We keep losing tenders from the state grain and fertiliser agencies because we have nothing that stacks sacks. I want a four-axis palletizing robot arm on its own stand, complete with a sack gripper. Plan on 300 a year. They buy on price and then keep the machine for decades with their own fitters, so wear parts must be ones any bearing or pneumatics dealer stocks. Selling price is 48,000 euros without the control cabinet, so about 32,000 in works cost.

It has to carry 160 kg at the wrist, gripper included. Sacks are up to 50 kg, 380 mm wide and 100 to 180 mm thick. They arrive on a roller table with 50 mm rollers, 750 mm long, at 80 mm pitch. Pallets stand on a conveyor with their deck 800 mm above the floor, and we stack 1,900 mm of sacks on them. Sack centres lie 1.1 to 2.25 m from the turning axis, anywhere over 270 degrees. We need 800 sacks an hour, put down within 2 mm of the taught spot. Ceilings are at 5 m. The whole thing, stand included, must stay under 1,600 kg for the depots' forklifts. Supply is three-phase 200 V with 4 kW average draw, plus air at 0.5 MPa. Some depots have their own grippers, so the wrist needs the ISO 9409-1-125-6-M10 face. The halls are dusty. The arm mustn't drop when the power fails, nor the sack when the air fails.

We have the usual machine builder's floor: machining, grinding, cutting, folding, welding, painting and assembly. Around us are iron, aluminium and die-casting foundries, a forge, heat treaters, gear cutters, plastics moulders and formers, an extruder and an electronics assembler.

## Design

**Where the weight should act**

The first question is what carries 160 kg at 2.25 m. In a jointed arm with a gearbox at the shoulder, the load alone asks 160 × 9.81 × 2.25 = 3.5 kN m there. The elbow's motor rides on the arm, and I'd want a balancer. A gantry avoids the torque, but covering that circle takes a frame some 4.5 m square over two pallets. I choose a pantograph. Two carriages in the turning body move it, one horizontally and one vertically, and the links enlarge their travel. The heavy motors stay in the body, and only a 750 W motor rides at the wrist.

With a ratio of 6, the wrist moves six times as far as the horizontal carriage and five times as far as the vertical one, the latter in the opposite direction. The stack needs about 1.9 m of wrist height. That is 380 mm at the carriage, against 630 mm with a ratio of 4. I give the lift 440 mm and the reach 267 mm, so the wrist gets 2,200 mm of height and radii from 950 to 2,550 mm. The price is force: 160 kg pulls the lift carriage up with 160 × 9.81 × 5 = 7.8 kN, whatever the radius.

Two more parallelograms, made of rods and a plate at the elbow, keep the wrist level without a motor.

**Drives**

I size for more than the brief. The forks are rated at 117 kg and the gripper comes to about 58 kg, so 175 kg hangs on the flange. With the links' own weight I estimate 18.5 kN on the lift and 9.3 kN on the reach, both at the far lower corner.

Two millimetres at the sack is 0.33 mm at a carriage. That rules out a plain rack and points to ball screws, size 30 profile rails and tapered roller bearings without play. The lift has a 50 mm screw with 16 mm lead, driven 2:1 by a 28.4 N m motor: 28.4 × 2 × 2π × 0.88 / 0.016 = 19.6 kN rated. The reach has a 40 mm screw with 12 mm lead and gives 14.4 kN rated. A fast swing may ask it for 19 kN, against a peak held at 28 kN.

Ball screws run backwards under load, so reach and lift need spring-applied brakes; swivel and wrist have them too. The lift's brake sits on the motor, beyond the belt, so a broken belt would drop the arm. I therefore fit two belts with a sensor on each. Holding 18.5 kN takes 47 N m at the screw, or 0.66 kN of belt pull, and either belt is meant to carry that alone. Its maker's rating must confirm this.

The swivel uses a hollow cycloidal reducer, 137:1 with its centre gear, whose own bearings carry the body. Its 72 mm bore passes the cables, which hang 1.4 m free in the stand and take up the twist. Tilting limits the speed. I hold the wrist to 4 m/s, which is 130°/s out to 1,765 mm and 90°/s at full reach.

**Frame, links and pivots**

At 300 a year and 32,000 euros, I keep tooling to patterns and forming moulds. The turning frame is one weldment of plate, bar and 80 × 80 × 10 tube. The rail seats, screw supports and reducer seat are milled after welding, so the tubes can be sawn to ordinary tolerances. The low base is sand-cast in grey iron, because a welded ring of that section would be mostly thick plate and machining. The wrist housing is sand-cast in A356: each kilogram at the wrist costs the lift 49 N, and the casting joins the motor's room, two pivot ears and the levelling peak in one piece. The covers are vacuum-formed polycarbonate, since 300 a year won't repay injection tools for shells over a metre long.

The two long links are box tubes with flat-bar cheeks that form a fork at each end, bored in line after welding. The forearm is a box with 8 mm sides. With 175 kg at its end it bends with 2.3 kN m at the elbow pin. The sides there are about 207 mm high, with a 75 mm hole for the hub. With that hole counted as empty, the pair has a section modulus near 52 cm³, so the stress is 2.3 × 10⁶ / 52,000 = 44 N/mm². That is low on purpose, because each swing also loads the welds sideways and reverses. The arm and wrist add their own weight, so the welds' fatigue life is still to be calculated.

The link pivots use pairs of stock tapered bearings, 32007 or 32009, on a ground 42CrMo4 pin. Caps clamp the inner rings, and their bolts are drilled for grease. Lip seals and felts keep the dust out. The depots' fitters can buy the bearings and seals over the counter.

**Holding a sack**

Suction doesn't suit dusty sacks, and side clamps squeeze the fill. I use two forks that swing under the sack. Each has seven 16 mm stainless tines at 80 mm pitch. The table's rollers leave 30 mm gaps, so a tine has 7 mm on each side. The forks leave 430 mm between their bars.

A cylinder that held the forks by pressure alone would let go with the air. Each fork is therefore shut by a toggle that ends 2.9° past dead centre, where the load itself locks it. A press with rubber pads steadies the sack. It stands 211 mm above the tines when raised and 61 mm when down.

**Leads, assembly and service**

The wrist's power and signal leads and the gripper's air climb the levelling rods and cross the elbow in a hose. A standing loop lets the gripper turn. A closed box on the deck gathers the encoders and switches.

The stand comes first, then base, reducer and frame. Rails and carriages with their screws follow, the rear link already pinned to the lift carriage, and then the other links. At each link pivot the pin goes in first, and spacers, the bearings' inner rings and caps are threaded onto its ends. The wrist and gripper are built on the bench. An adapter plate stays on the flange, so the gripper comes off with four screws once its lead and air tube are undone. The covers go on last.

**Check against the brief**

- 160 kg at the wrist: to be tested with a proof load. The drives are sized for 175 kg, but the lift has only 6% over its worst static load. The swivel bearing is the tightest part, at an estimated 8.5 of 8.8 kN m in a fast swing. Both are to be recalculated from weighed parts; if they fail, the lift needs a larger motor and the swing a lower speed.
- Radius 1.1 to 2.25 m over 270°: met, with 0.95 to 2.55 m over 330°.
- Pallet deck at 800 mm: met. The tine tips swing down to 704 mm at the lowest wrist position.
- 1,900 mm of sacks: met. The shut tines clear 2,934 mm, and the stack tops out at 2,700 mm.
- Sacks 380 mm wide and 100 to 180 mm thick, up to 50 kg, on the given rollers: met. The open forks dip between the rollers and need about 660 mm of their length.
- 800 an hour: to be tested. That allows 4.5 s a cycle, and long swings at full reach are the slowest. At 2.25 m the 4 m/s allow 102°/s, so out and back over 270° takes 2 × 270 / 102 = 5.3 s alone. The roller table must stand in the middle of the arc, which halves that and leaves 1.9 s for speeding up, lifting and gripping. The forks alone take 2 × 50 / 200 = 0.5 s of it; whether the rest suffices must first be worked out from the drives' peaks.
- Within 2 mm: to be tested at the wrist, because the links enlarge any play; likely missed for the sack itself. It drops about 46 mm as the forks open, since their tips swing 30 mm below the 16 mm tines. Beside a sack already laid, the forks must open above it, which adds up to 180 mm. A question to the buyer: must the sack itself land within 2 mm, or only the wrist?
- 5 m ceiling: met at 4.17 m, to the top of the standing loop with the wrist at its highest.
- Under 1,600 kg: met on paper. The budget is 1,363 kg, and a tally of the pieces runs nearer 1,440 kg. To be weighed.
- 200 V, 4 kW average: to be tested. Lift and swivel speeding up together draw about 13 kVA for moments, so the feed needs a 40 A breaker.
- Air at 0.5 MPa: the fork cylinders pull 0.5 × 1,649 = 820 N. That this opens the forks under a full sack is to be tested.
- ISO flange: met, with six M10 on 125 mm.
- Power failure: brakes on all four axes, holding to be tested. The lift still depends on one screw, but a steel catch nut on the ball nut's flange is there to hold the arm if the balls are lost. Its thread has yet to be proved for 18.5 kN. The rear link passes within 20 mm of the screw's upper end, which rules out a longer one, so the 40 mm nut takes 5 × 40 = 200 mm of wrist height at the top, which the stack can spare. The links' weight also drives the reach, so before anyone works under the arm, an M20 bolt in each carriage is taken off its sleeve and turned into a lug on the frame. That locks the flange 2,620 mm above the floor and 1,420 mm out. The lift's 18.5 kN loads its bolt with 18,500 / 245 = 76 N/mm² in shear.
- Air failure: the toggles should hold, but 2.9° is only about 2 mm of piston travel. Each rod's clevis must be set to it, and the hold tested without air.
- Dust: the pivots and the screws' thrust bearings are sealed, and so are the bearings at the screws' tails and in the gripper, as 6205-2RS, because the covers have vents and a slot for the arm. The rails rely on their wipers, and the levelling rods' ends have no seals; sealed ones may be needed. To be tested. Grain dust can explode, so the agencies must say if their halls are zoned; the motors and switches aren't rated for it.
- Stock wear parts: met for bearings, belts, rails and cylinders; missed for the two reducers, which come from a specialist, and the ball screws, whose ends are machined to order. Would the agencies accept these from our own store of spares?
- Decades of service: not shown. The lives of screws, guides and bearings need calculating, and the fitters must be told how to face a pivot's spacers to new bearings.
- 32,000 euros: not costed; that takes a priced parts list and shop hours. The welded frame, formed covers, stock bearings and absence of a balancer serve it.

The bumpers and overtravel switches catch a slow overrun, not a runaway at full speed. Moving the switches inward would cost radius we need: in the 0.1 s a brake may take to close, a carriage at 333 mm/s carries the wrist 200 mm, and the inner end has 150 mm to spare. The controller's specification therefore calls for a safety controller that watches each carriage's speed and cuts the drives while the brakes can still stop it before its end. How far they let it run under load is to be measured, as that sets how early a carriage must slow down, and so bears on the cycle. The swivel's last stop bends and must then be replaced.

design.py (build123d, millimetres) builds the pieces and their assembly, and ends with product, the parts list, where each made piece names the folder of its shop programs. Its other words: bodies: what moves as one, the first standing still; joins: how the copies of a body hold; joints: a tree, each at 0 in the pose drawn; stops: copies that meet at the end of a range; loops: pins that close a linkage; couples: gears, screws, belts and cables; cables: drawn only; order: each copy with the way it comes from, and how far; show: about six seconds of the product at work; stands: false if it is held, hung or bolted down; mounted: what a wall, door or bench holds; yearly: how many are made in a year; spec: the ratings, loads, sizes and flows of such a product; drives: what moves each axis; tools: tool points with their payload. Part 1 of 6:

FILE: design.py
"""Four-axis pantograph palletizing robot for 160 kg, on its pedestal, with a fork gripper for bags."""
import functools
import math

from build123d import *


# ---- Linkage. Heights count from the base face; x is the arm's direction, +y its left side.
RATIO = 6                                   # of the pantograph
REAR_LINK, FOREARM = 1500, 1620             # pins A to C, C to F
FRONT_LINK, SHORT_LINK = REAR_LINK - REAR_LINK / RATIO, FOREARM / RATIO
A_TRACK, D_TRACK = -250, 730                # x of the lift's pin A, z of the reach's pin D
WRIST_X, WRIST_DROP = 170, 190              # tool flange ahead of and below pin F
RADIUS_RANGE, HEIGHT_RANGE = (950, 2550), (-673, 1527)
TURN_RANGE = 330
POSE_RADIUS, POSE_HEIGHT, POSE_SWIVEL, POSE_WRIST = 1765, -24, 13, -12
D_ENDS = [A_TRACK + (r - WRIST_X - A_TRACK) / RATIO for r in RADIUS_RANGE]
A_ENDS = [(RATIO * D_TRACK - h - WRIST_DROP) / (RATIO - 1) for h in HEIGHT_RANGE[::-1]]
REAR_ARM, FRONT_ARM = (-155, 150), (145, 135)       # levelling rods' pins, from D or E and from E or F

# ---- Pedestal and base
SEAT = 1                                    # depth of a seat that is milled in a finished weldment
PED_HEIGHT, PED_WIDTH, PED_FLAT, PED_WALL = 1880, 820, 600, 8
PED_FOOT, PED_FOOT_T, PED_FOOT_HOLE, ANCHOR = 1000, 20, 500, (455, 300)
PED_TOP, PED_TOP_T, PED_TOP_CUT, PED_TOP_HOLE, PED_PAD = 860, 30, 115, 120, 104
PED_SIDE_H = PED_HEIGHT + SEAT - PED_FOOT_T - PED_TOP_T
PANEL_W, PANEL_H, PANEL_R, PANEL_T, PANEL_LAP, PANEL_Z = 450, 1570, 90, 1.5, 30, 945
PANEL_SCREWS = [(s * (PANEL_W - PANEL_LAP) / 2, k * 440) for s in (-1, 1) for k in (-1.5, -0.5, 0.5, 1.5)]
SOCKETS, SOCKET_D, AIR_INLET, AIR_INLET_D = [(k * 75, -600) for k in range(-2, 3)], 40, (0, -500), 20      # four motors and the signals
SOCKET_BACK, PLUG_D, PLUG_ON, PLUG_L = 25, 46, 12, 75
BASE_W, BASE_CUT, BASE_T, BASE_H, BASE_PAD = 620, 90, 25, 62, 3
BASE_CONE = (450, 380)
BASE_BOLTS = [(a * 222, b * 222) for a in (-1, 1) for b in (-1, 1)]
BASE_DOWELS, BASE_JACKS = [(110, 275), (-110, -275)], [(-110, 275), (110, -275)]

# ---- Swivel stop: a padded post on the base, and a dog under the deck that bends at about 80 kN
STOP_R, STOP_FOOT, STOP_BOLTS, STOP_SUNK = 265, (70, 200, 20), (36, 160), (26, 9.5)
STOP_W, STOP_H, STOP_WEDGE, BUFFER, DOG_T, DOG_L = 30, 45, 12, (70, 35, 40), 25, 68
STOP_SENSORS, SENSOR_D, SENSOR_L, SENSOR_GAP, SENSOR_NUT = [(-5, -52), (-5, 52)], 12, 60, 3, (18, 6)      # the post trips one half a degree past the range

# ---- Swivel reducer, after the RV-200C, with its centre gear in a grease-tight case on the deck
RV_FLANGE, RV_FLANGE_T, RV_SPIGOT, RV_PCD, RV_BOLTS, RV_BORE, RV_OUTPUT, RV_FACE = 345, 30, 284, 317, 16, 72, 280, 145
RV_OUT_R, RV_RATIO, SWIVEL_TEETH, GEAR_MODULE, SPIGOT_PLAY = 115, 34.86, (28, 110), 2, 0.04
SWIVEL_RATIO, RV_PINION_R = RV_RATIO * SWIVEL_TEETH[1] / SWIVEL_TEETH[0], GEAR_MODULE * sum(SWIVEL_TEETH) / 2
CASE_R, CASE_LOBE, CASE_H, CASE_PCD, CASE_LOBE_PCD, ROOM_R, ROOM_LOBE, ROOM_H = 156, 114, 48, 294, 208, 128, 60, 28
GEAR_Z, GEAR_W, STEM_DEEP, GEAR_BEARING, PINION_HUB, PINION_L = 10, 16, 26, (100, 125, 13), 4, 30
CABLE_TUBE, CABLE_TUBE_Z, CABLE_TUBE_L = 80, 85, 130

# ---- Turning frame
DECK_Z, DECK_T, DECK_REAR, DECK_FRONT, FRAME_Y = 140, 25, -540, 260, 260
DECK_TOP = DECK_Z + DECK_T
DECK_BORE, DECK_SUNK, DECK_BAY, DECK_BAY_R = 106, (20, 6), (-205, 80), 80            # the bay opens the lift's belts from below
TUBE, TUBE_WALL, TUBE_R = 80, 10, 15                # masts, rail beams and front posts
RAIL_Y = FRAME_Y - TUBE / 2
MAST_X, MAST_TOP, MAST_CAP_T = -320, 1030, 20
BEAM_Z, BEAM_FRONT, BEAM_CAP_T = 528, 325, 5
BEAM_REAR, BEAM_LOW = MAST_X + TUBE / 2, BEAM_Z - TUBE / 2
POST_X, CROSS = 215, 60                             # the front posts' middle; the cross beam's square bar
CROSS_X, CROSS_Z = BEAM_FRONT - CROSS / 2, BEAM_LOW - CROSS / 2
BRACE_W, BRACE_T, BRACE_Z = 40, 8, 985
BRACE_L = math.hypot(CROSS_X - MAST_X, BRACE_Z - CROSS_Z)
EYE_X, EYE_Y = 283, 106
SHELF_Z, SHELF_T, SHELF_REAR, SHELF_FRONT, SHELF_CUT, SHELF_MARGIN = 250, 25, -612, -430, 18, 8
LEG_T, LEG_Y, RIB_X, LEG_H = 20, 95, -345, SHELF_Z - SHELF_T - DECK_TOP
GUSSET_T, GUSSET_TOP, GUSSET_TOE = 12, 430, -160
FLAT_W, FLAT_T, TAIL_POST_TOP = 100, 20, 495                                         # posts under the screws' tails
STANDOFF_D, STANDOFF_L = 16, 87

# ---- Cable ways
IN_BORE = dict(swivel=(-12, -20, 14), reach=(23, 0, 13), lift=(-23, 0, 15), wrist=(-12, 20, 9), air=(0, 0, 10), trunk=(12, 20, 14), earth=(12, -20, 6))      # x, y, diameter
LOOP_X, LOOP_Z, LAY = -120, 300, 5.5                # where the trailing loop to the reach carriage starts; half the pitch of the harness's leads
LOOP_END = (-220, 70)                               # where it ends, from pin D
ANCHOR_R, ANCHOR_HOLE, ANCHOR_T, ENTRY_GRIP = 24, 32, 8, 0.4
FOOT_EARTH, DECK_EARTH, LUG_L, LUG_BARREL = (-360, 90), (235, -40), 22, 7

# ---- Size 30 profile rails
RAIL_W, RAIL_H, RAIL_PITCH, RAIL_SEAT, RAIL_SEAT_W = 28, 26, 80, 14, 28.1
BLOCK_W, GUIDE_H, BLOCK_THREAD = 60, 45, 10
SHORT_BLOCK, LONG_BLOCK = dict(kind="HSR30R", length=98, holes=(40, 40)), dict(kind="HSR30LR", length=120.6, holes=(60, 40))
REACH_RAIL, REACH_RAIL_X, LIFT_RAIL, LIFT_RAIL_Z = 480, 55, 840, 610                 # length and middle
GUIDE_TOP = TUBE / 2 - SEAT + GUIDE_H
CARRIAGE_W, STRIP, STRIP_EDGES, LIFT_PLATE_Z = 500, 2, (-190, 189), -105             # the blocks lie on strips milled so deep, the right ones against their edge
LOCK_WASHER = (13.5, 8.7, 2.5)
LOCK_Y, LOCK_LUG, LOCK_GAP, LOCK_BOLT, LOCK_SLEEVE, LOCK_AT = -140, (80, 62, 100), 4, 60, 39, (0, 690)      # the carriages are locked with pin D at this x and pin A at this z
FIXTURE_HOLE, CARRIAGE_FIXTURE, POST_FIXTURE, COLUMN_FIXTURE = 8.5, (120, 220), [(-45, -78), (45, -78)], (100, 650)      # holes that hold a weldment on its fixture

# ---- Ball screws to DIN 69051, each hung in a face-to-face pair of steep tapered roller bearings between two lip seals
# drop: carriage to the screw's axis; span: thrust block's outer face to the tail bracket; nut_at: the nut's flange face from pin D or A; lock: the locking bolt from the plate's middle
REACH = dict(plate=210, plate_t=20, lock=72, guide=SHORT_BLOCK, blocks=104, drop=75, screw=40, lead=12, journal=30, span=475, nut_at=-32, nut=63, nut_l=81, flange=93, flange_t=14, flats=70, pcd=78, bolt=8,
             bracket=(110, 45), block=(130, 60), bearing=72, width=20.75, ring=48, seal=55, seal_t=7, bumper=62, teeth=(22, 48), belt=30, pulley=32, pulley_z=27, key=(8, 7, 25))
LIFT = dict(plate=300, plate_t=25, lock=120, guide=LONG_BLOCK, blocks=190, drop=65, screw=50, lead=16, journal=35, span=740, nut_at=-71, nut=75, nut_l=128, flange=110, flange_t=16, flats=85, pcd=93, bolt=10,
            bracket=(120, 50), block=(120, 65), bearing=80, width=22.75, ring=56, seal=65, seal_t=8, bumper=76, teeth=(28, 56), belt=20, pulley=44, pulley_z=18, key=(10, 8, 36))
SCREW_Z, SCREW_X = BEAM_Z + GUIDE_TOP - STRIP - REACH["drop"], MAST_X - GUIDE_TOP + STRIP - LIFT["plate_t"] - LIFT["drop"]
BRACKET_T, SEAL_ROOM, LIP_PLAY = 35, 1.5, 4
CATCH_NUT = 40                                      # on the lift nut's flange
RETAINER_T, RETAINER_SPIGOT, RETAINER_NIP = 8, 7, 0.2                                # it stands off the block, and so clamps the outer rings
REACH_BLOCK_TOP, REACH_BLOCK_SUNK, REACH_BLOCK_BOLTS, TENON, TENON_GROOVE = 48, 2, (106, 34), (16, 5), (150, 5.5)
LIFT_BLOCK_L, LIFT_BLOCK_BOLTS, LIFT_SPIGOT, LIFT_SPIGOT_L, LIFT_SPIGOT_PLAY, FACE_MILL_R = 108, (96, 84), 104, 8, 0.2, 25
LIFT_BLOCK_Z = SHELF_Z - SEAT - LIFT_SPIGOT_L
TAIL_JOURNAL, TAIL_D, TAIL_B, TAIL_T, TAIL_W, TAIL_BOLTS = 25, 52, 15, 20, 86, [(-28, -73), (28, -73)]
COLUMN_X, COLUMN_L = SCREW_X + TAIL_BOLTS[0][1], LIFT_BLOCK_Z + LIFT["span"] - SHELF_Z
COLLAR_NOSE, COLLAR_T = 1.5, 10
COLLAR_FACE = COLLAR_NOSE + COLLAR_T                # from the tail bracket
BUMPER_L = 25                                       # the nuts meet them about 3 mm past the ends of their range
SWITCH_W, SWITCH_HOLES, SWITCH_Z, SWITCH_GAP, OVERTRAVEL = 18, 16, 18, 1.5, 1.5      # a carriage's edge trips its switch this far past the range
REACH_SWITCHES = [round(x + s * (REACH["plate"] / 2 + OVERTRAVEL)) for s, x in zip((-1, 1), D_ENDS)]
LIFT_SWITCHES = [round(z + LIFT_PLATE_Z + s * (LIFT["plate"] / 2 + OVERTRAVEL)) for s, z in zip((-1, 1), A_ENDS)]

# ---- HTD 8M belts and servo motors
BELT_PITCH, BELT_T, LOCK_NUT_T, PULLEY_RIM, PULLEY_RIM_T = 8, 3, 12, 4, 1.5
REACH_CENTRES = 209.5
LIFT_BELTS = [LIFT["pulley_z"] + 1 + k * (LIFT["belt"] + 2) for k in (0, 1)]         # either one holds the arm, and a sensor watches each
LIFT_HUB, MONITOR_Y = SHELF_Z - LIFT_BLOCK_Z + LIFT["pulley_z"], 78
LIFT_MOTOR_AT, LIFT_MOTOR_HOLE, LIFT_JACK_Z = (-531, -159.5), 118, 11                # a jack bolt slides it on its M10 screws to tension the belts
# flange, its thickness, pilot, bolt circle, bolt, shaft, stator length, brake length
SERVO = dict(side=130, lip=12, pilot=110, pcd=145, bolt=8, shaft=24, stator=160, brake=45)
SWIVEL_SERVO = dict(side=180, lip=18, pilot=114.3, pcd=200, bolt=12, shaft=35, stator=125, brake=45)
LIFT_SERVO = dict(SWIVEL_SERVO, stator=200, brake=55)
WRIST_SERVO = dict(side=100, lip=8, pilot=80, pcd=115, bolt=6, shaft=16, stator=46, brake=18)
ENCODER_D, ENCODER_L, WRIST_ENCODER_L = 96, 40, 18
MOTOR_PLATE_W, MOTOR_PLATE_T, MOTOR_PLATE_TOP, MOTOR_PLATE_FOOT = 200, 12, 474, 245
MOTOR_PLATE_BOLTS, MOTOR_PLATE_BOLT_Z, JACK_Y, JACK_LUG = (-82, -26, 26, 82), 452, 85, (40, 30, 12)
NIPPLE, NIPPLE_PITCH, NIPPLE_DEEP = 8, 1, 10        # DIN 71412, M8 x 1

# ---- Pivots: pin, tapered roller bearing 32007 or 32009 (outside, width, cup's width), its seal (outside, width), spacer, hub
SMALL = dict(pin=35, bearing=62, width=18, cup=14, seal=55, seal_t=7, spacer=45, hub=60)
LARGE = dict(pin=45, bearing=75, width=20, cup=15.5, seal=68, seal_t=8, spacer=55, hub=75)
PIN_PLAY, LEAD_IN, WELD_PLAY, SHIELD_T = 0.01, 1, 0.2, 0.3
FELT_D, FELT_T, FACE_FELT = 71, 4, (92, 78)          # free size: the seal's bore squeezes the ring by a fifth, the front leg the face ring by a quarter
GREASE_D, GREASE_Y, GREASE_ROOM = 3, 75, 8           # grease goes from a cap's bolt through pin and spacer, and out through the bearing
RING_GRIP, DOWEL_GRIP, SEAL_GRIP = 0.04, 0.03, 0.2  # interference of outer rings, dowels and seals in their seats
HUB_L, FORK_IN, CHEEK_T, LEG_D_T = 126, 65, 35, 25
FORK_OUT = FORK_IN + CHEEK_T
BEARING_OUT = FORK_OUT - 1                          # outer face of a fork's bearing
CAP_Y, BOSS_IN = BEARING_OUT + SHIELD_T, FORK_IN + LEG_D_T + SHIELD_T
CAP_T, CAP_BOSS, CAP_SPIGOT, PIN_SHORT = 5, 1.5, 2.5, 3.5
ELBOW_CAP, TAIL_CAP, SMALL_CAP, CARRIAGE_CAP = 105, 90, 66, 85
BOSS_D, BOSS_PLAY, BOSS_FLANGE, BOSS_PCD, BOSS_SEAT, BOSS_OUT = 85, 0.02, 118, 102, 191, 199
PIN_POST_Y, PIN_POST_T, PIN_POST_R = 165, 25, 62
REACH_GREASE_Y = FORK_IN + 1
LUG_Y, LUG_T, LUG_R, LEVER_EYE_R = 35, 20, 52, 20

# ---- Links
REAR_TUBE_WALL, FRONT_TUBE_WALL = 8, 12
LINK_R, LINK_END_T, LINK_END_BACK = 15, 6, 2.5
REAR_DEPTH, REAR_TUBE, REAR_LEG, REAR_CHEEK = 110, (600, 1295), 680, 285
FRONT_DEPTH, FRONT_TUBE, FRONT_LEG, FRONT_CHEEK = 120, (130, 975), 275, 335
LINK_PAD, LINK_PAD_X = (100, 80, 12), 290           # parts the links in an overrun at the envelope's far lower corner
SHORT_W, SHORT_T, SHORT_Y = 100, 25, 37
ARM_W, ARM_T, ARM_R = 120, 4, 55
ARM_SIDE_T = 8                                      # the side plates, which carry the hubs
KNEE, RIDGE_END, RIDGE_H = (180, 160), 1420, 25     # the side plate's peak; where the ridge ends; its height
ELBOW_Y, ELBOW_T, ELBOW_R, ELBOW_B, ROD_EYE_R = 107, 25, 55, 23, 26
ROD_D, ROD_BORE, ROD_WASHER, BALL_W, ROD_END_L, ROD_NUT_T = 28, 18, 4, 25, 78, 10
ROD_START, ROD_THREAD = 48, 40                      # pin to the tube's end; depth of its thread
ROD_Y = ELBOW_Y + ELBOW_T + ROD_WASHER + BALL_W / 2
HOSE_D, HOSE_OFF, BUNDLE_D, BUNDLE_OFF = 40, 42, 26, 31
LOOP_CLEAR, ELBOW_LOOP = 65, (100, 45, 205)         # the harness passes the rod ends this far off; its crown over pin E, and out from the rods
HOSE_CLAMPS, FRONT_TIES, REAR_TIES = (230, 280), (520, 800, 1080), (400, 650, 900)

# ---- Wrist, from pin F; reducer after the RV-20E
TUB_R, TUB_TOP, TUB_FOOT, TUB_BORE, TUB_FLOOR, EAR_R, CAST_DRAFT = 102, 12, -120, 158, -76, 48, 1
PEAK_R, PEAK_IN, PEAK_FOOT, PEAK_FACES, PEAK_SPOT, PEAK_HOLE = 32, 72, (45, 245), (76.5, 97.5), 44, 20.5
TOOLING_D, TOOLING_HOLES = 8, [(55, -75), (55, -15), (145, 50)]                      # for zeroing pins and the hoses' tie
WRV_FLANGE, WRV_FLANGE_T, WRV_SPIGOT, WRV_DEEP, WRV_PCD, WRV_BOLTS = 145, 20, 124, 30, 134, 16
GEAR_FLOOR, WRIST_HUB, WRIST_GEAR_L, OUTLET_X, MOTOR_SEAT, MOTOR_SEAT_R = 4, 15, 24, 58, 104, 11
WRV_OUTPUT, WRV_FACE, WRV_OUT_PCD, WRIST_RATIO = 105, -155, 60, 81
FLANGE_D, FLANGE_T, FLANGE_NECK, FLANGE_PCD, FLANGE_PILOT = 160, 18, 120, 125, 80    # ISO 9409-1-125-6-M10
LID_T, LID_R, LID_FLAT, LID_PCD, LID_HOLE, LID_HOLE_AT = 3, 98, PEAK_IN - 1, 180, 32, (OUTLET_X, 0)
PORT_Z, PORT_ANGLES = -83, (0, -90)                 # the grease room's nipple and outlet
PILLAR_L, PLUG_PLATE_T, WRIST_SOCKET_D, WRIST_SOCKETS = 80, 6, 20, [(72, -20), (72, 20)]
HOOP_FOOT, HOOP_FEED, HOOP_CROWN = (115, -15), (115, 62), (205, 560)                 # the standing loop to the gripper, from the wrist's axis

# ---- Cover
COVER_FRONT, COVER_REAR, COVER_FOOT, COVER_TOP, COVER_SIDE, COVER_T = 415, -665, 100, 1138, 350, 3
COVER_CHIN, COVER_HEEL, COVER_CROWN, BAND = 240, -535, (-565, -210), (285, 598)
COVER_BOW, COVER_BLEND, COVER_ROUND, COVER_DRAFT = 1900, 190, 35, 3
BEVEL_START, BEVEL_ANGLE, FRONT_FACET, REAR_FACET = 30, 50, (45, 240), (85, -545)
SLOT_Y, SLOT_FRONT, SLOT_REAR, SEAM, EYE_HOLE = 170, 590, 790, 1.5, 20
COVER_HOLE = 9                                      # wide on its M6 screw, for shrinkage and heat
COVER_WASHER = (17, 6.4, 3)                         # DIN 7349; the screw is done up to 2 N m, with threadlocker
BEADS, BEAD_R, BEAD_FLAT, BEAD_OUT, BEAD_ROOT = (390, 475, 560), 30, 14, 10, 8
SIDE_WALL, FRONT_WALL, REAR_WALL = 2.9, 2.8, 3.35   # the mean wall that forming leaves, drawn even
VENTS, VENT_X, VENT_L, VENT_W = (160, 202, 244), -90, 275, 14
SIDE_FIXINGS = [(MAST_X, 820), (MAST_X, 300), (POST_X + 10, 300)]
FRONT_FIXINGS, REAR_FIXINGS = [(-135, CROSS_Z), (135, CROSS_Z)], [(-35, 517.5), (35, 517.5), (0, 432.5)]

# ---- Junction box on the deck, with one sealed socket over each plug of its board
BOX, BOX_WALL, BOX_R, BOX_AT, BOX_POSTS, BOX_LID_T = (200, 100), 5, 10, (60, 210), (166, 66), 6
BOX_H, BOX_SEAL_T, BOX_SOCKET_D, TRUNK_SOCKET_D = STANDOFF_L - 2, 3, 16, 32          # the lid seats on four standoffs, and squeezes its foam seal by a third
BOARD, BOARD_T, BOARD_HOLES, BOARD_LIFT, PLUG_TOP = (146, 80), 1.6, (136, 70), 10, 7
TRUNK_PLUG, HAND_PLUG, CELL_AT, CELL_PEGS, CELL_PEG_D = (-34, 0), (52, -30), (36, 2), [(-23.2, 6), (23.2, -6)], 2.6
ENCODER_PLUGS, SWITCH_PLUGS = [(k * 32, 30) for k in (-1.5, -0.5, 0.5, 1.5)], [(k * 26, -30) for k in range(-2, 2)]

# ---- Gripper, from the top of its hand plate
ADAPTER, ADAPTER_BOLTS, ADAPTER_DOWELS = (170, 290, 15), (130, 260), [(0, -105), (0, 105)]
HAND_DOWEL, DOWEL_SLOT_L = 10, 12                   # the second dowel of each pair stands in a slot that points at the first
HAND_PLATE, HAND_T, HEAD_ROOM = (340, 290), 15, 18
HAND_BEAM, HAND_BEAM_Y, HAND_BOLT_XS = (700, 30, 50), 130, (-160, -105, 105, 160)
END_BAR, END_BAR_X, END_BAR_BOLT = (80, 290, 10), 295, 22
FORK_X, FORK_Z, FORK_OPEN, FORK_SHAFT, FORK_NECK, FORK_NECK_L, FORK_JOURNAL = 190, -160, 45, 35, 30, 3, 25
HANGER_R, HANGER_W, HANGER_T, HANGER_BOLTS, HANGER_LIP, FORK_BEARING = 38, 140, 20, (-55, 0, 55), 44, (52, 15)
HANGER_GRIP, JOURNAL_GRIP = 0.03, 0.012              # N7 and m5
HANGER_Y, HANGER_RISE = HAND_BEAM_Y + HAND_BEAM[1] / 2, -HAND_T - FORK_Z
LEVER_T, LEVER_R, LEVER_DROP, LEVER_FOOT, LEVER_BOLTS = 15, 30, 160, 46, 22
TINE_X, TINE_D, TINE_DROP, TINE_L, TINE_BEND, TINES, TINE_PITCH = 50, 16, 290, 190, 32, 7, 80
TINE_BAR, TINE_HOLE, TINE_TIP, TIE_D, TIE_DROP = (50, 520, 10), 16.25, 2, 10, 245
# Each fork is shut by a toggle. Its rocker ends 2.9 degrees past dead centre, on the piston's own stop, so the load locks it, with or without air
CRANK_L, CRANK_T, CRANK_HUB, ROCKER_AT, TOGGLE_L, ROCKER_ARM, TOGGLE_T, EYE_R = 110, 15, 28, (42, -48), 95, (49, -58), 8, 15
TOGGLE_PIN, ROD_PIN, BUSH_WALL, BUSH_GRIP, PIN_LOOSE, CLEVIS_GAP = 12, 16, 1, 0.03, 0.04, 0.5
CLIPS = {12: (9, 18.5, 1.1), 16: (12, 23, 1.3)}     # DIN 6799 for each pin: groove, outside, thickness
# ISO 15552 cylinder, bore 50, with its MP2 rear clevis and ISO 8140 rod clevis (width, slot, pin to the slot's floor)
CYL_AT, CYL_Y, CYL_SIDE, CYL_BODY, CYL_ROD, FORK_STROKE = (-278, -95), 70, 65, (27, 183), 20, 50
REAR_CLEVIS, ROD_CLEVIS, ROD_CLEVIS_L = (60, 32, 19), (32, 16, 32), 64
CYL_LUG_T, LUG_FOOT, LUG_BOLTS, LUG_BUSH, LUG_COLLAR = 25, 52, 26, (18, 12), (24, 3)
ROCKER_LUG_YS = [CYL_Y + s * (CRANK_T + CLEVIS_GAP) for s in (-1, 1)]
PRESS_BODY, PRESS_BORE, PRESS_GUIDES, PRESS_FOOT, PRESS_STROKE, PRESS_BOLTS, PRESS_PLATE_BOLTS = (120, 54, 194), 40, 43, 12, 150, (136, 30), (80, 28)
PRESS_PLATE, PRESS_T, PRESS_LIP, PRESS_BEND, PRESS_PAD, PRESS_PAD_X = (240, 400), 3, 25, 4, (60, 400, 5), 82
VALVE, VALVE_BOLTS, HOOP_END, HOOP_PILLARS = (70, 120, 60), 106, 20, 152

# ---- Metric threads: pitch, clearance hole, ISO 4762 head, socket
PITCH = {3: 0.5, 4: 0.7, 5: 0.8, 6: 1, 8: 1.25, 10: 1.5, 12: 1.75, 16: 2, 20: 2.5}
CLEAR = {3: 3.4, 4: 4.5, 5: 5.5, 6: 6.6, 8: 9, 10: 11, 12: 13.5, 16: 17.5, 20: 22}
HEAD = {3: 5.5, 4: 7, 5: 8.5, 6: 10, 8: 13, 10: 16, 12: 18, 16: 24, 20: 30}
KEY = {3: 2.5, 4: 3, 5: 4, 6: 5, 8: 6, 10: 8, 12: 10, 16: 14, 20: 17}
COUNTERSINK = 18                                    # ISO 10642, M8
ON_FLOOR = (Align.CENTER, Align.CENTER, Align.MIN)
HANGING = (Align.CENTER, Align.CENTER, Align.MAX)
SIDES = (-1, 1)


# ======== Patterns and features that many pieces use
def polar(r, angle):
    return r * math.cos(math.radians(angle)), r * math.sin(math.radians(angle))


def circle_of(d, count, start=0):
    return [polar(d / 2, start + k * 360 / count) for k in range(count)]


def four(x, y):
    """The corners of a rectangle x by y about the origin."""
    return [(a * x / 2, b * y / 2) for a in SIDES for b in SIDES]


def around(middle, points):
    return [(middle[0] + x, middle[1] + y) for x, y in points]


def rail_holes(length):
    count = length // RAIL_PITCH
    return [(k - (count - 1) / 2) * RAIL_PITCH for k in range(count)]


def level(z):
    return Plane.XY.offset(z)


def disc(d, z0, z1, at=((0, 0),), plane=Plane.XY, mode=Mode.ADD):
    """Cylinders from z0 to z1 over a plane, in the part being built."""
    with Locations(*[plane.location * Pos(x, y, z0) for x, y in at]):
        Cylinder(d / 2, z1 - z0, align=ON_FLOOR, mode=mode)


def holes(plane, at, d, depth):
    """Holes into the face that the plane lies on."""
    disc(d, -depth, 0, at, plane, Mode.SUBTRACT)


def blind_threads(plane, at, d, depth):
    """Tapped blind holes: the thread at its major diameter, and the tap drill three pitches deeper."""
    holes(plane, at, d, depth)
    holes(plane, at, d - PITCH[d], depth + 3 * PITCH[d])


def seat(plane, at, d, depth):
    """A bore with a lead-in chamfer."""
    holes(plane, at, d, depth)
    with Locations(*[plane.location * Pos(x, y) for x, y in at]):
        Cone(d / 2 - LEAD_IN, d / 2 + LEAD_IN, 2 * LEAD_IN, align=HANGING, mode=Mode.SUBTRACT)


def dowel_seats(plane, at, depth):
    """A round hole and a slot in line with it, for a pair of the hand's dowels."""
    holes(plane, at[:1], HAND_DOWEL, depth)
    extrude(plane * Pos(*at[1]) * dowel_slot(slope(*at)), -depth, mode=Mode.SUBTRACT)


def dowel_slot(angle):
    with BuildSketch() as slot:
        SlotOverall(DOWEL_SLOT_L, HAND_DOWEL, rotation=angle)
    return slot.sketch


def turned(*outline):
    """The sketch of a turned piece's half section, from (diameter, z) corners."""
    with BuildSketch(Plane.XZ) as section:
        Polygon(*[(d / 2, z) for d, z in outline], align=None)
    return section.sketch


def tangent(point, centre, r, side):
    """Where a line from the point touches a circle; side 1 lies counter-clockwise of the point, seen from the centre."""
    dx, dy = point[0] - centre[0], point[1] - centre[1]
    return around(centre, [polar(r, math.degrees(math.atan2(dy, dx) + side * math.acos(r / math.hypot(dx, dy))))])[0]


def meet(a, reach_a, b, reach_b):
    """Where two links from a and from b meet, on the right of the way from a to b."""
    apart = math.dist(a, b)
    turn = math.acos((reach_a ** 2 + apart ** 2 - reach_b ** 2) / (2 * reach_a * apart))
    return around(a, [polar(reach_a, slope(a, b) - math.degrees(turn))])[0]


def slope(a, b):
    return math.degrees(math.atan2(b[1] - a[1], b[0] - a[0]))


def web(*eyes):
    """The sketch of a plate that wraps round eyes (x, y, radius), which are given counter-clockwise."""
    ways = [math.degrees(math.atan2(b[1] - a[1], b[0] - a[0]) - math.acos((a[2] - b[2]) / math.dist(a[:2], b[:2]))) for a, b in zip(eyes, eyes[1:] + eyes[:1])]
    with BuildSketch() as outline:
        with BuildLine():
            for k, (eye, following) in enumerate(zip(eyes, eyes[1:] + eyes[:1])):
                if eye[2]:
                    CenterArc(eye[:2], eye[2], ways[k - 1], (ways[k] - ways[k - 1]) % 360)
                Line(around(eye, [polar(eye[2], ways[k])])[0], around(following, [polar(following[2], ways[k])])[0])
        make_face()
    return outline.sketch


RV_CASE_HOLES = circle_of(RV_PCD, RV_BOLTS, 180 / RV_BOLTS)
RV_OUT_HOLES = [polar(RV_OUT_R, group + step) for group in (-30, 90, 210) for step in (-12, 0, 12)]
RV_DOWELS = [polar(RV_OUT_R, angle) for angle in (30, 150)]
SWIVEL_MOTOR_AT = (0, -RV_PINION_R)
CASE_HOLES = [polar(CASE_PCD / 2, angle) for angle in range(-30, 211, 48)] + around(SWIVEL_MOTOR_AT, [polar(CASE_LOBE_PCD / 2, angle) for angle in (0, -90, 180)])
CASE_DOWELS, CASE_PORTS = [polar(CASE_PCD / 2, angle) for angle in (-6, 186)], [polar(100, angle) for angle in (20, 160)]
BOSS_HOLES = circle_of(BOSS_PCD, 3, 90)
DECK_SENSORS = [(-STOP_R - x, y) for x, y in STOP_SENSORS]
SWITCH_SCREWS = [(0, 0), (0, -SWITCH_HOLES)]
WRV_CASE_HOLES, WRV_OUT_HOLES = circle_of(WRV_PCD, WRV_BOLTS, 180 / WRV_BOLTS), circle_of(WRV_OUT_PCD, 6)
FLANGE_HOLES, FLANGE_DOWELS = circle_of(FLANGE_PCD, 6, 30), circle_of(FLANGE_PCD, 2, 60)
LID_HOLES = [polar(LID_PCD / 2, angle) for angle in (-40, 40, 145, 215)]
TINE_YS = [(k - (TINES - 1) / 2) * TINE_PITCH for k in range(TINES)]
LEVER_Y = HAND_BEAM_Y - LEVER_T / 2
TINE_BAR_HOLES = four(LEVER_BOLTS, 2 * HAND_BEAM_Y)


def motor_holes(servo):
    return circle_of(servo["pcd"], 4, 45)


def nut_holes(axis):
    """DIN 69051, pattern 2."""
    return [polar(axis["pcd"] / 2, angle) for angle in (-45, -15, 15, 45, 135, 165, 195, 225)]


def retainer_holes(axis):
    return circle_of(axis["bearing"] + 12, 6, 30)


def case_outline(more=0):
    return web((0, 0, CASE_R + more), (*SWIVEL_MOTOR_AT, CASE_LOBE + more))


def block_centres(spacing):
    return four(spacing, 2 * RAIL_Y)


def carriage_holes(axis):
    return [hole for block in block_centres(axis["blocks"]) for hole in around(block, four(*axis["guide"]["holes"]))]


# ======== Pedestal and base
def make_pedestal_foot():
    with BuildPart() as foot:
        with BuildSketch() as plan:
            Rectangle(PED_FOOT, PED_FOOT)
            chamfer(plan.vertices(), PED_TOP_CUT)
            Circle(PED_FOOT_HOLE / 2, mode=Mode.SUBTRACT)
        extrude(amount=PED_FOOT_T)
        holes(level(PED_FOOT_T), four(2 * ANCHOR[0], 2 * ANCHOR[1]) + four(2 * ANCHOR[1], 2 * ANCHOR[0]), CLEAR[20], PED_FOOT_T)  # M20 floor anchors
        holes(level(PED_FOOT_T), [FOOT_EARTH], 6, PED_FOOT_T)  # earth point, masked from the paint
    return foot.part


def make_pedestal_top():
    with BuildPart() as top:
        with BuildSketch() as plan:
            Rectangle(PED_TOP, PED_TOP)
            chamfer(plan.vertices(), PED_TOP_CUT)
            fillet(plan.vertices(), 30)
            Circle(PED_TOP_HOLE / 2, mode=Mode.SUBTRACT)
        extrude(amount=PED_TOP_T)
        holes(level(PED_TOP_T), BASE_BOLTS, PED_PAD, SEAT)
        holes(level(PED_TOP_T), BASE_BOLTS, 20, PED_TOP_T)
        holes(level(PED_TOP_T), BASE_DOWELS, 16, PED_TOP_T)
    return top.part


def make_pedestal_side():
    with BuildPart() as side:
        with BuildSketch():
            with Locations((0, PED_FOOT_T + PED_SIDE_H / 2 - PANEL_Z)):
                Rectangle(PED_FLAT, PED_SIDE_H)
            RectangleRounded(PANEL_W - 2 * PANEL_LAP, PANEL_H - 2 * PANEL_LAP, PANEL_R - PANEL_LAP, mode=Mode.SUBTRACT)
        extrude(amount=PED_WALL)
        holes(level(PED_WALL), PANEL_SCREWS, 6, PED_WALL)
    return side.part


def make_pedestal_corner():
    with BuildPart() as corner:
        Box(((PED_WIDTH - PED_FLAT) / 2 - PED_WALL) * math.sqrt(2), PED_SIDE_H, PED_WALL, align=(Align.CENTER, Align.MIN, Align.MIN))
    return corner.part


def make_pedestal_panel():
    with BuildPart() as panel:
        with BuildSketch():
            RectangleRounded(PANEL_W, PANEL_H, PANEL_R)
        extrude(amount=PANEL_T)
        holes(level(PANEL_T), PANEL_SCREWS, CLEAR[6], PANEL_T)
    return panel.part


def make_socket_panel():
    with BuildPart() as panel:
        add(make_pedestal_panel())
        holes(level(PANEL_T), SOCKETS, SOCKET_D + 0.5, PANEL_T)
        holes(level(PANEL_T), [AIR_INLET], AIR_INLET_D + 0.5, PANEL_T)
    return panel.part


def base_blank(stock=0):
    """The base as cast, with stock on the faces that are machined."""
    with BuildPart() as blank:
        with BuildSketch(level(BASE_PAD)) as plan:
            Rectangle(BASE_W, BASE_W)
            chamfer(plan.vertices(), BASE_CUT)
            fillet(plan.vertices(), 30)
        extrude(amount=BASE_T - BASE_PAD, taper=2)
        with Locations((0, 0, BASE_T)):
            Cone(BASE_CONE[0] / 2, BASE_CONE[1] / 2, BASE_H - BASE_T, align=ON_FLOOR)
        with Locations(*[(x, y, BASE_T) for x, y in BASE_BOLTS]):
            Cone(33, 33 - 1.5 * (BASE_PAD + stock), BASE_PAD + stock, align=ON_FLOOR)
        with BuildSketch(level(BASE_T)):
            with Locations((STOP_R, 0)):
                RectangleRounded(STOP_FOOT[0] + 8, STOP_FOOT[1] + 8, 10)
        extrude(amount=BASE_PAD + stock, taper=45)
        with Locations(*[(x, y, BASE_PAD) for x, y in BASE_BOLTS]):
            Cone(50 - 1.5 * (BASE_PAD + stock), 50, BASE_PAD + stock, align=HANGING)
        if stock:
            with Locations((0, 0, BASE_H)):
                Cone(BASE_CONE[1] / 2, BASE_CONE[1] / 2 - stock, stock, align=ON_FLOOR)
    return blank.part


def make_base():
    with BuildPart() as base:
        add(base_blank())
        seat(level(BASE_H), [(0, 0)], RV_SPIGOT, BASE_H)
        blind_threads(level(BASE_H), RV_CASE_HOLES, 12, 24)
        holes(level(BASE_T + BASE_PAD), BASE_BOLTS, CLEAR[20], BASE_H)
        holes(level(BASE_T + BASE_PAD), around((STOP_R, 0), four(*STOP_BOLTS)), 16, BASE_H)
        holes(level(BASE_T), BASE_DOWELS, 16 - DOWEL_GRIP, BASE_H)
        holes(level(BASE_T), BASE_JACKS, 16, BASE_H)
    return base.part


def make_stop_foot():
    """One carries the post on the base, and one the dog and its two sensors under the deck."""
    top = level(STOP_FOOT[2])
    with BuildPart() as foot:
        Box(*STOP_FOOT, align=ON_FLOOR)
        holes(top, four(*STOP_BOLTS), CLEAR[16], STOP_FOOT[2])
        holes(top, four(*STOP_BOLTS), *STOP_SUNK)
        holes(top, STOP_SENSORS, SENSOR_D, STOP_FOOT[2])
    return foot.part


def make_stop_post():
    """A wedge, so that the dog meets its pads flat."""
    half = STOP_FOOT[0] / 2
    flare = half * math.tan(math.radians(STOP_WEDGE))
    with BuildPart() as post:
        with BuildSketch():
            Polygon((-half, flare - STOP_W / 2), (half, -flare - STOP_W / 2), (half, STOP_W / 2 + flare), (-half, STOP_W / 2 - flare), align=None)
        extrude(amount=STOP_H)
    return post.part


# ======== Swivel gear; z = 0 is the case's underside
def make_gear_case():
    top, floor = level(CASE_H), Plane.YX
    with BuildPart() as case:
        extrude(case_outline(), CASE_H)
        disc(2 * ROOM_R, 0, ROOM_H, mode=Mode.SUBTRACT)
        disc(2 * ROOM_LOBE, 0, ROOM_H, [SWIVEL_MOTOR_AT], mode=Mode.SUBTRACT)
        seat(floor.offset(-ROOM_H), [(0, 0)], GEAR_BEARING[1] - RING_GRIP, GEAR_BEARING[2])
        holes(floor.offset(-ROOM_H), [(0, 0)], GEAR_BEARING[1] - 8, GEAR_BEARING[2] + 2)
        holes(top, [(0, 0)], CABLE_TUBE, CASE_H)
        holes(top, [SWIVEL_MOTOR_AT], SWIVEL_SERVO["pilot"], CASE_H)
        blind_threads(top, around(SWIVEL_MOTOR_AT, motor_holes(SWIVEL_SERVO)), SWIVEL_SERVO["bolt"], CASE_H - ROOM_H)
        holes(top, CASE_HOLES, CLEAR[8], CASE_H)
        holes(top, CASE_DOWELS, 8, CASE_H)
        holes(top, CASE_PORTS, NIPPLE, CASE_H - ROOM_H)
    return case.part


def make_cable_tube():
    """Keeps the grease from the cables, and the cables from the centre gear."""
    return sleeve(CABLE_TUBE - 0.1, RV_BORE, CABLE_TUBE_L)


# ======== Turning frame: one weldment
def deck_plan():
    with BuildSketch() as plan:
        with Locations(((DECK_FRONT + DECK_REAR) / 2, 0)):
            Rectangle(DECK_FRONT - DECK_REAR, 2 * FRAME_Y)
        with Locations((SCREW_X + DECK_BAY_R, DECK_BAY[0])):
            RectangleRounded(4 * DECK_BAY_R, DECK_BAY[1] - DECK_BAY[0], DECK_BAY_R, align=(Align.MAX, Align.MIN), mode=Mode.SUBTRACT)
        Circle(DECK_BORE / 2, mode=Mode.SUBTRACT)
    return plan.sketch


def make_deck():
    """The recess that centres it on the reducer and the gear case's seat are milled in the welded frame."""
    top = level(DECK_T)
    with BuildPart() as deck:
        extrude(deck_plan(), DECK_T)
        seat(Plane.YX, [(0, 0)], RV_OUTPUT, RV_FACE - DECK_Z)
        extrude(top * case_outline(2), -SEAT, mode=Mode.SUBTRACT)
        holes(top, RV_OUT_HOLES, CLEAR[12], DECK_T)
        holes(top, RV_OUT_HOLES, *DECK_SUNK)
        holes(top, RV_DOWELS, 10 - DOWEL_GRIP, DECK_T)
        holes(top, CASE_HOLES, 8, DECK_T)
        holes(top, CASE_DOWELS, 8 - DOWEL_GRIP, DECK_T)
        holes(top, around((-STOP_R, 0), four(*STOP_BOLTS)), 16, DECK_T)
        holes(top, DECK_SENSORS, SENSOR_D + 2, DECK_T)
        holes(top, [DECK_EARTH], 6, DECK_T)  # earth point, masked from the paint
        blind_threads(top, around(BOX_AT, four(*BOARD_HOLES)), 3, 8)
    return deck.part


def tube(length, wide, high, wall, r):
    """Rectangular tube along x from 0."""
    with BuildPart() as stock:
        with BuildSketch(Plane.YZ):
            RectangleRounded(wide, high, r)
            RectangleRounded(wide - 2 * wall, high - 2 * wall, r - wall, mode=Mode.SUBTRACT)
        extrude(amount=length)
    return stock.part


def rail_tube(length, rail, rail_at, switches, braces=()):
    """A square tube with a milled rail seat on top. Both flanks are tapped, so that one piece serves left and right."""
    with BuildPart() as beam:
        add(tube(length, TUBE, TUBE, TUBE_WALL, TUBE_R))
        with Locations((length / 2, 0, TUBE / 2)):
            Box(length, RAIL_SEAT_W, SEAT, align=HANGING, mode=Mode.SUBTRACT)
        holes(level(TUBE / 2), [(rail_at + x, 0) for x in rail_holes(rail)], 8, TUBE_WALL)
        flank = Plane.XZ.offset(TUBE / 2)
        holes(flank, [hole for x in switches for hole in around((x, SWITCH_Z), SWITCH_SCREWS)], 4, TUBE)
        if braces:
            holes(flank, [(x, 0) for x in braces], 10, TUBE)
    return beam.part


def make_mast():
    return rail_tube(MAST_TOP - DECK_TOP, LIFT_RAIL, LIFT_RAIL_Z - DECK_TOP, [z - DECK_TOP for z in LIFT_SWITCHES], [BRACE_Z - DECK_TOP])


def make_rail_beam():
    return rail_tube(BEAM_FRONT - BEAM_CAP_T - BEAM_REAR, REACH_RAIL, REACH_RAIL_X - BEAM_REAR, [x - BEAM_REAR for x in REACH_SWITCHES])


def tube_cap(thickness, hole):
    with BuildPart() as cap:
        with BuildSketch():
            RectangleRounded(TUBE - 4, TUBE - 4, TUBE_R - 2)
        extrude(amount=thickness)
        holes(level(thickness), [(0, 0)], hole, thickness)
    return cap.part


def make_mast_cap():
    return tube_cap(MAST_CAP_T, 12)


def make_beam_cap():
    return tube_cap(BEAM_CAP_T, 6)


def make_front_post():
    with BuildPart() as post:
        add(tube(BEAM_LOW - DECK_TOP, TUBE, TUBE, TUBE_WALL, TUBE_R))
        holes(level(TUBE / 2), [(40, 0)], 5, TUBE_WALL)  # vent
    return post.part


def make_cross_beam():
    """Along y; its front face is at +x. The thrust block's seat and groove are milled with the rails' seats."""
    top = level(CROSS / 2)
    with BuildPart() as beam:
        Box(CROSS, 2 * FRAME_Y, CROSS)
        with BuildSketch(top):
            Rectangle(CROSS, REACH["block"][0] + 2)
        extrude(amount=-REACH_BLOCK_SUNK, mode=Mode.SUBTRACT)
        with BuildSketch(top):
            SlotOverall(TENON_GROOVE[0], TENON[0], rotation=90)
        extrude(amount=-REACH_BLOCK_SUNK - TENON_GROOVE[1], mode=Mode.SUBTRACT)
        blind_threads(top.offset(-REACH_BLOCK_SUNK), four(*REACH_BLOCK_BOLTS[::-1]), 12, 26)
        blind_threads(top, [(EYE_X - CROSS_X, s * EYE_Y) for s in SIDES], 12, 24)
        blind_threads(Plane.YZ.offset(CROSS / 2), [(y, MOTOR_PLATE_BOLT_Z - CROSS_Z) for y in MOTOR_PLATE_BOLTS], 10, 20)
        for s in SIDES:
            blind_threads(Plane((0, s * FRAME_Y, 0), z_dir=(0, s, 0)), [(0, 0)], 10, 20)
    return beam.part


def make_brace():
    with BuildPart() as brace:
        extrude(web((0, 0, BRACE_W / 2), (BRACE_L, 0, BRACE_W / 2)), BRACE_T)
        holes(level(BRACE_T), [(0, 0), (BRACE_L, 0)], CLEAR[10], BRACE_T)
    return brace.part


def make_jack_lug():
    with BuildPart() as lug:
        with Locations((-6, 0)):
            Box(*JACK_LUG, align=ON_FLOOR)
        holes(level(JACK_LUG[2]), [(0, 0)], 8, JACK_LUG[2])
    return lug.part


def make_locking_lug():
    """On the inner flank of a beam or mast, its top toward the carriage, whose locking bolt is turned into its bore."""
    with BuildPart() as lug:
        Box(*LOCK_LUG, align=(Align.CENTER, Align.MIN, Align.MAX))
        holes(Plane.XY, [(0, LOCK_Y + RAIL_Y - TUBE / 2)], CLEAR[20], 40)
    return lug.part


def make_shelf():
    """The thrust block's seat and bore are milled in the welded frame."""
    top = level(SHELF_T)
    with BuildPart() as shelf:
        with BuildSketch() as plan:
            with Locations(((SHELF_FRONT + SHELF_REAR) / 2, 0)):
                Rectangle(SHELF_FRONT - SHELF_REAR, 2 * FRAME_Y)
            chamfer(plan.vertices().group_by(Axis.X)[0], SHELF_CUT)
            with Locations(LIFT_MOTOR_AT):
                Circle(LIFT_MOTOR_HOLE / 2, mode=Mode.SUBTRACT)
        extrude(amount=SHELF_T)
        with BuildSketch(top):
            with Locations((SCREW_X - LIFT_BLOCK_L / 2 - SHELF_MARGIN, 0)):
                RectangleRounded(2 * LIFT_BLOCK_L, LIFT["block"][0] + 2 * SHELF_MARGIN, FACE_MILL_R, align=(Align.MIN, Align.CENTER))
        extrude(amount=-SEAT, mode=Mode.SUBTRACT)
        seat(top.offset(-SEAT), [(SCREW_X, 0)], LIFT_SPIGOT, SHELF_T)
        holes(top, around(LIFT_MOTOR_AT, motor_holes(LIFT_SERVO)), 10, SHELF_T)
        holes(top, around((SCREW_X, 0), four(*LIFT_BLOCK_BOLTS[::-1])), 10, SHELF_T)
    return shelf.part


def make_shelf_leg():
    """Beside the lift's pulley, from the deck's rear edge to the cross rib; it holds the two belt sensors."""
    with BuildPart() as leg:
        Box(RIB_X - DECK_REAR, LEG_H, LEG_T, align=(Align.MIN, Align.MIN, Align.CENTER))
        holes(level(LEG_T / 2), [(SCREW_X - DECK_REAR, LIFT_BLOCK_Z - z - LIFT["belt"] / 2 - DECK_TOP) for z in LIFT_BELTS], SENSOR_D, LEG_T)
    return leg.part


def make_cross_rib():
    with BuildPart() as rib:
        Box(LEG_T, 2 * (FRAME_Y - TUBE), LEG_H, align=(Align.MIN, Align.CENTER, Align.MIN))
    return rib.part


def make_mast_gusset():
    """On a mast's outer flank and the edges of deck and shelf, so that the lift screw's pull goes straight into the mast; y is the robot's z."""
    rear, flat = SHELF_REAR + SHELF_CUT, TUBE / 2 - TUBE_R
    with BuildPart() as gusset:
        with BuildSketch():
            Polygon((DECK_REAR, DECK_Z), (GUSSET_TOE, DECK_Z), (GUSSET_TOE, DECK_TOP), (MAST_X + flat, GUSSET_TOP), (MAST_X - flat, GUSSET_TOP), (rear, SHELF_Z), (rear, SHELF_Z - SHELF_T), align=None)
            with Locations(SIDE_FIXINGS[1]):
                Circle(STANDOFF_D, mode=Mode.SUBTRACT)
        extrude(amount=GUSSET_T)
    return gusset.part


def make_rear_column():
    """Along z from the shelf; the lift screw's tail bracket lies on its end, and the lift motor's jack bolt stands in its edge."""
    with BuildPart() as column:
        Box(FLAT_T, FLAT_W, COLUMN_L, align=ON_FLOOR)
        blind_threads(level(COLUMN_L), [(0, x) for x, _ in TAIL_BOLTS], 10, 20)
        blind_threads(Plane.XZ.offset(FLAT_W / 2), [(0, LIFT_JACK_Z)], 8, 24)
        holes(Plane.YZ.offset(FLAT_T / 2), [(0, z) for z in COLUMN_FIXTURE], FIXTURE_HOLE, FLAT_T)
    return column.part


def make_tail_post():
    """Along z from the deck; the reach screw's tail bracket lies against its face."""
    with BuildPart() as post:
        Box(FLAT_T, FLAT_W, TAIL_POST_TOP - DECK_TOP, align=ON_FLOOR)
        holes(Plane.YZ.offset(FLAT_T / 2), [(x, SCREW_Z + y - DECK_TOP) for x, y in TAIL_BOLTS], 10, FLAT_T)
    return post.part


def make_swivel_dog():
    """It takes about 2 kJ as it bends, and is then replaced with its foot."""
    with BuildPart() as dog:
        Box(STOP_FOOT[0], DOG_T, DOG_L, align=ON_FLOOR)
    return dog.part


def make_box_wall():
    return tube(BOX_H, *BOX, BOX_WALL, BOX_R)


def make_box_lid():
    top = level(BOX_LID_T)
    with BuildPart() as lid:
        with BuildSketch():
            RectangleRounded(*BOX, BOX_R)
        extrude(amount=BOX_LID_T)
        holes(top, four(*BOX_POSTS), CLEAR[6], BOX_LID_T)
        holes(top, ENCODER_PLUGS + SWITCH_PLUGS + [HAND_PLUG], BOX_SOCKET_D, BOX_LID_T)
        holes(top, [TRUNK_PLUG], TRUNK_SOCKET_D, BOX_LID_T)
    return lid.part


def make_standoff():
    with BuildPart() as standoff:
        disc(STANDOFF_D, 0, STANDOFF_L)
        blind_threads(level(STANDOFF_L), [(0, 0)], 6, 16)
    return standoff.part


def make_loop_anchor():
    """Holds one end of the trailing loop: one stands on the deck, one lies along the lever post."""
    with BuildPart() as anchor:
        with BuildSketch():
            Circle(ANCHOR_R)
            Rectangle(LOOP_Z - DECK_TOP, 2 * (PIN_POST_Y - ROD_Y), align=(Align.MIN, Align.CENTER))
            Circle(ANCHOR_HOLE / 2, mode=Mode.SUBTRACT)
        extrude(amount=ANCHOR_T)
    return anchor.part

# ======== Screw drives. z runs along the screw toward its pulley from the thrust block's outer face, y toward the carriage
def thrust_steps(axis):
    """A thrust block's bore from its outer face, as (diameter, depth): bearings, seal, lip."""
    pair = RETAINER_SPIGOT + 2 * axis["width"]
    return [(axis["bearing"], pair), (axis["seal"], pair + SEAL_ROOM + axis["seal_t"]), (axis["screw"] + LIP_PLAY, axis["block"][1])]


def thrust_port(axis):
    """The face for a thrust block's grease nipple, midway between its bearings."""
    z = -RETAINER_SPIGOT - axis["width"]
    return Plane((0, REACH_BLOCK_TOP, z), z_dir=(0, 1, 0)) if axis is REACH else Plane((axis["block"][0] / 2, 0, z), z_dir=(1, 0, 0))


def thrust_bores(axis):
    """In the block being built."""
    seat(Plane.XY, [(0, 0)], *thrust_steps(axis)[0])
    for d, depth in thrust_steps(axis)[1:]:
        holes(Plane.XY, [(0, 0)], d, depth)
    blind_threads(Plane.XY, retainer_holes(axis), 6, 14)
    holes(thrust_port(axis), [(0, 0)], NIPPLE, NIPPLE_DEEP - 2)
    holes(thrust_port(axis), [(0, 0)], NIPPLE - NIPPLE_PITCH, axis["block"][0] / 2)


def make_reach_block():
    """Its tenon takes the thrust into the cross beam."""
    (wide, thick), foot = REACH["block"], SCREW_Z - BEAM_LOW + REACH_BLOCK_SUNK
    with BuildPart() as block:
        with Locations((0, (REACH_BLOCK_TOP - foot) / 2)):
            Box(wide, REACH_BLOCK_TOP + foot, thick, align=HANGING)
        with Locations((0, -foot - TENON[1] / 2, -thick / 2)):
            Box(wide, TENON[1], TENON[0] - PIN_PLAY)
        thrust_bores(REACH)
        holes(Plane((0, REACH_BLOCK_TOP, -thick / 2), x_dir=(1, 0, 0), z_dir=(0, 1, 0)), four(*REACH_BLOCK_BOLTS), CLEAR[12], wide)
    return block.part


def make_lift_block():
    """Its spigot places it in the shelf; its screws are tightened with the nut run down to it, which lines it up."""
    wide, thick = LIFT["block"]
    with BuildPart() as block:
        with Locations((0, 0, -LIFT_SPIGOT_L)):
            Box(wide, LIFT_BLOCK_L, thick - LIFT_SPIGOT_L, align=HANGING)
        disc(LIFT_SPIGOT - LIFT_SPIGOT_PLAY, -LIFT_SPIGOT_L, 0)
        thrust_bores(LIFT)
        holes(Plane.XY, four(*LIFT_BLOCK_BOLTS), CLEAR[10], thick)
    return block.part


def retainer(axis):
    spigot, end, outside, seal, lip = axis["bearing"] - 0.1, -RETAINER_SPIGOT - RETAINER_NIP, axis["bearing"] + 23, axis["seal"], axis["screw"] + LIP_PLAY
    floor = end + SEAL_ROOM + axis["seal_t"]
    with BuildPart() as ring:
        revolve(turned((seal + 2, end), (spigot - 1, end), (spigot, end + 0.5), (spigot, 0), (outside, 0), (outside, RETAINER_T - 0.5), (outside - 1, RETAINER_T),
                       (lip + 1, RETAINER_T), (lip, RETAINER_T - 0.5), (lip, floor), (seal, floor), (seal, end + 1)), Axis.Z)
        holes(level(RETAINER_T), retainer_holes(axis), CLEAR[6], RETAINER_T)
    return ring.part


def make_retainer():
    return retainer(REACH)


def make_lift_retainer():
    return retainer(LIFT)


def sleeve(outside, bore, length, edge=0.5):
    """A turned ring with its edges broken."""
    with BuildPart() as ring:
        disc(outside, 0, length)
        holes(level(length), [(0, 0)], bore, length)
        chamfer(ring.edges().filter_by(GeomType.CIRCLE), edge)
    return ring.part


def pulley_sleeve(axis):
    return sleeve(axis["screw"], axis["journal"] + 0.1, axis["pulley_z"] + RETAINER_SPIGOT)


def make_pulley_sleeve():
    return pulley_sleeve(REACH)


def make_lift_sleeve():
    return pulley_sleeve(LIFT)


def make_locking_sleeve():
    """Keeps a locking bolt out of its lug, and comes off to lock the carriage."""
    return sleeve(32, CLEAR[20], LOCK_SLEEVE)


def make_shaft_washer():
    return sleeve(44, CLEAR[8], 5)


def stop_collar(axis):
    """Carries the tail's bumper, so that a knock stays in the screw; z = 0 lies on the bearing's inner ring."""
    bore, nose, d, top = TAIL_JOURNAL + 0.1, TAIL_JOURNAL + 8, axis["bumper"], COLLAR_FACE
    with BuildPart() as collar:
        revolve(turned((bore, 0.5), (bore + 1, 0), (nose, 0), (nose, COLLAR_NOSE), (d - 1, COLLAR_NOSE), (d, COLLAR_NOSE + 0.5),
                       (d, top - 0.5), (d - 1, top), (bore + 1, top), (bore, top - 0.5)), Axis.Z)
    return collar.part


def make_stop_collar():
    return stop_collar(REACH)


def make_lift_collar():
    return stop_collar(LIFT)


def make_tail_bracket():
    """The bearing floats in its H7 bore. The bracket's screws are tightened with the nut run up to it, which lines it up."""
    with BuildPart() as bracket:
        with BuildSketch():
            Circle(TAIL_W / 2)
            Rectangle(TAIL_W, 13 - TAIL_BOLTS[0][1], align=(Align.CENTER, Align.MAX))
        extrude(amount=TAIL_T)
        seat(level(TAIL_T), [(0, 0)], TAIL_D, TAIL_T)
        holes(level(TAIL_T), TAIL_BOLTS, CLEAR[10], TAIL_T)
    return bracket.part
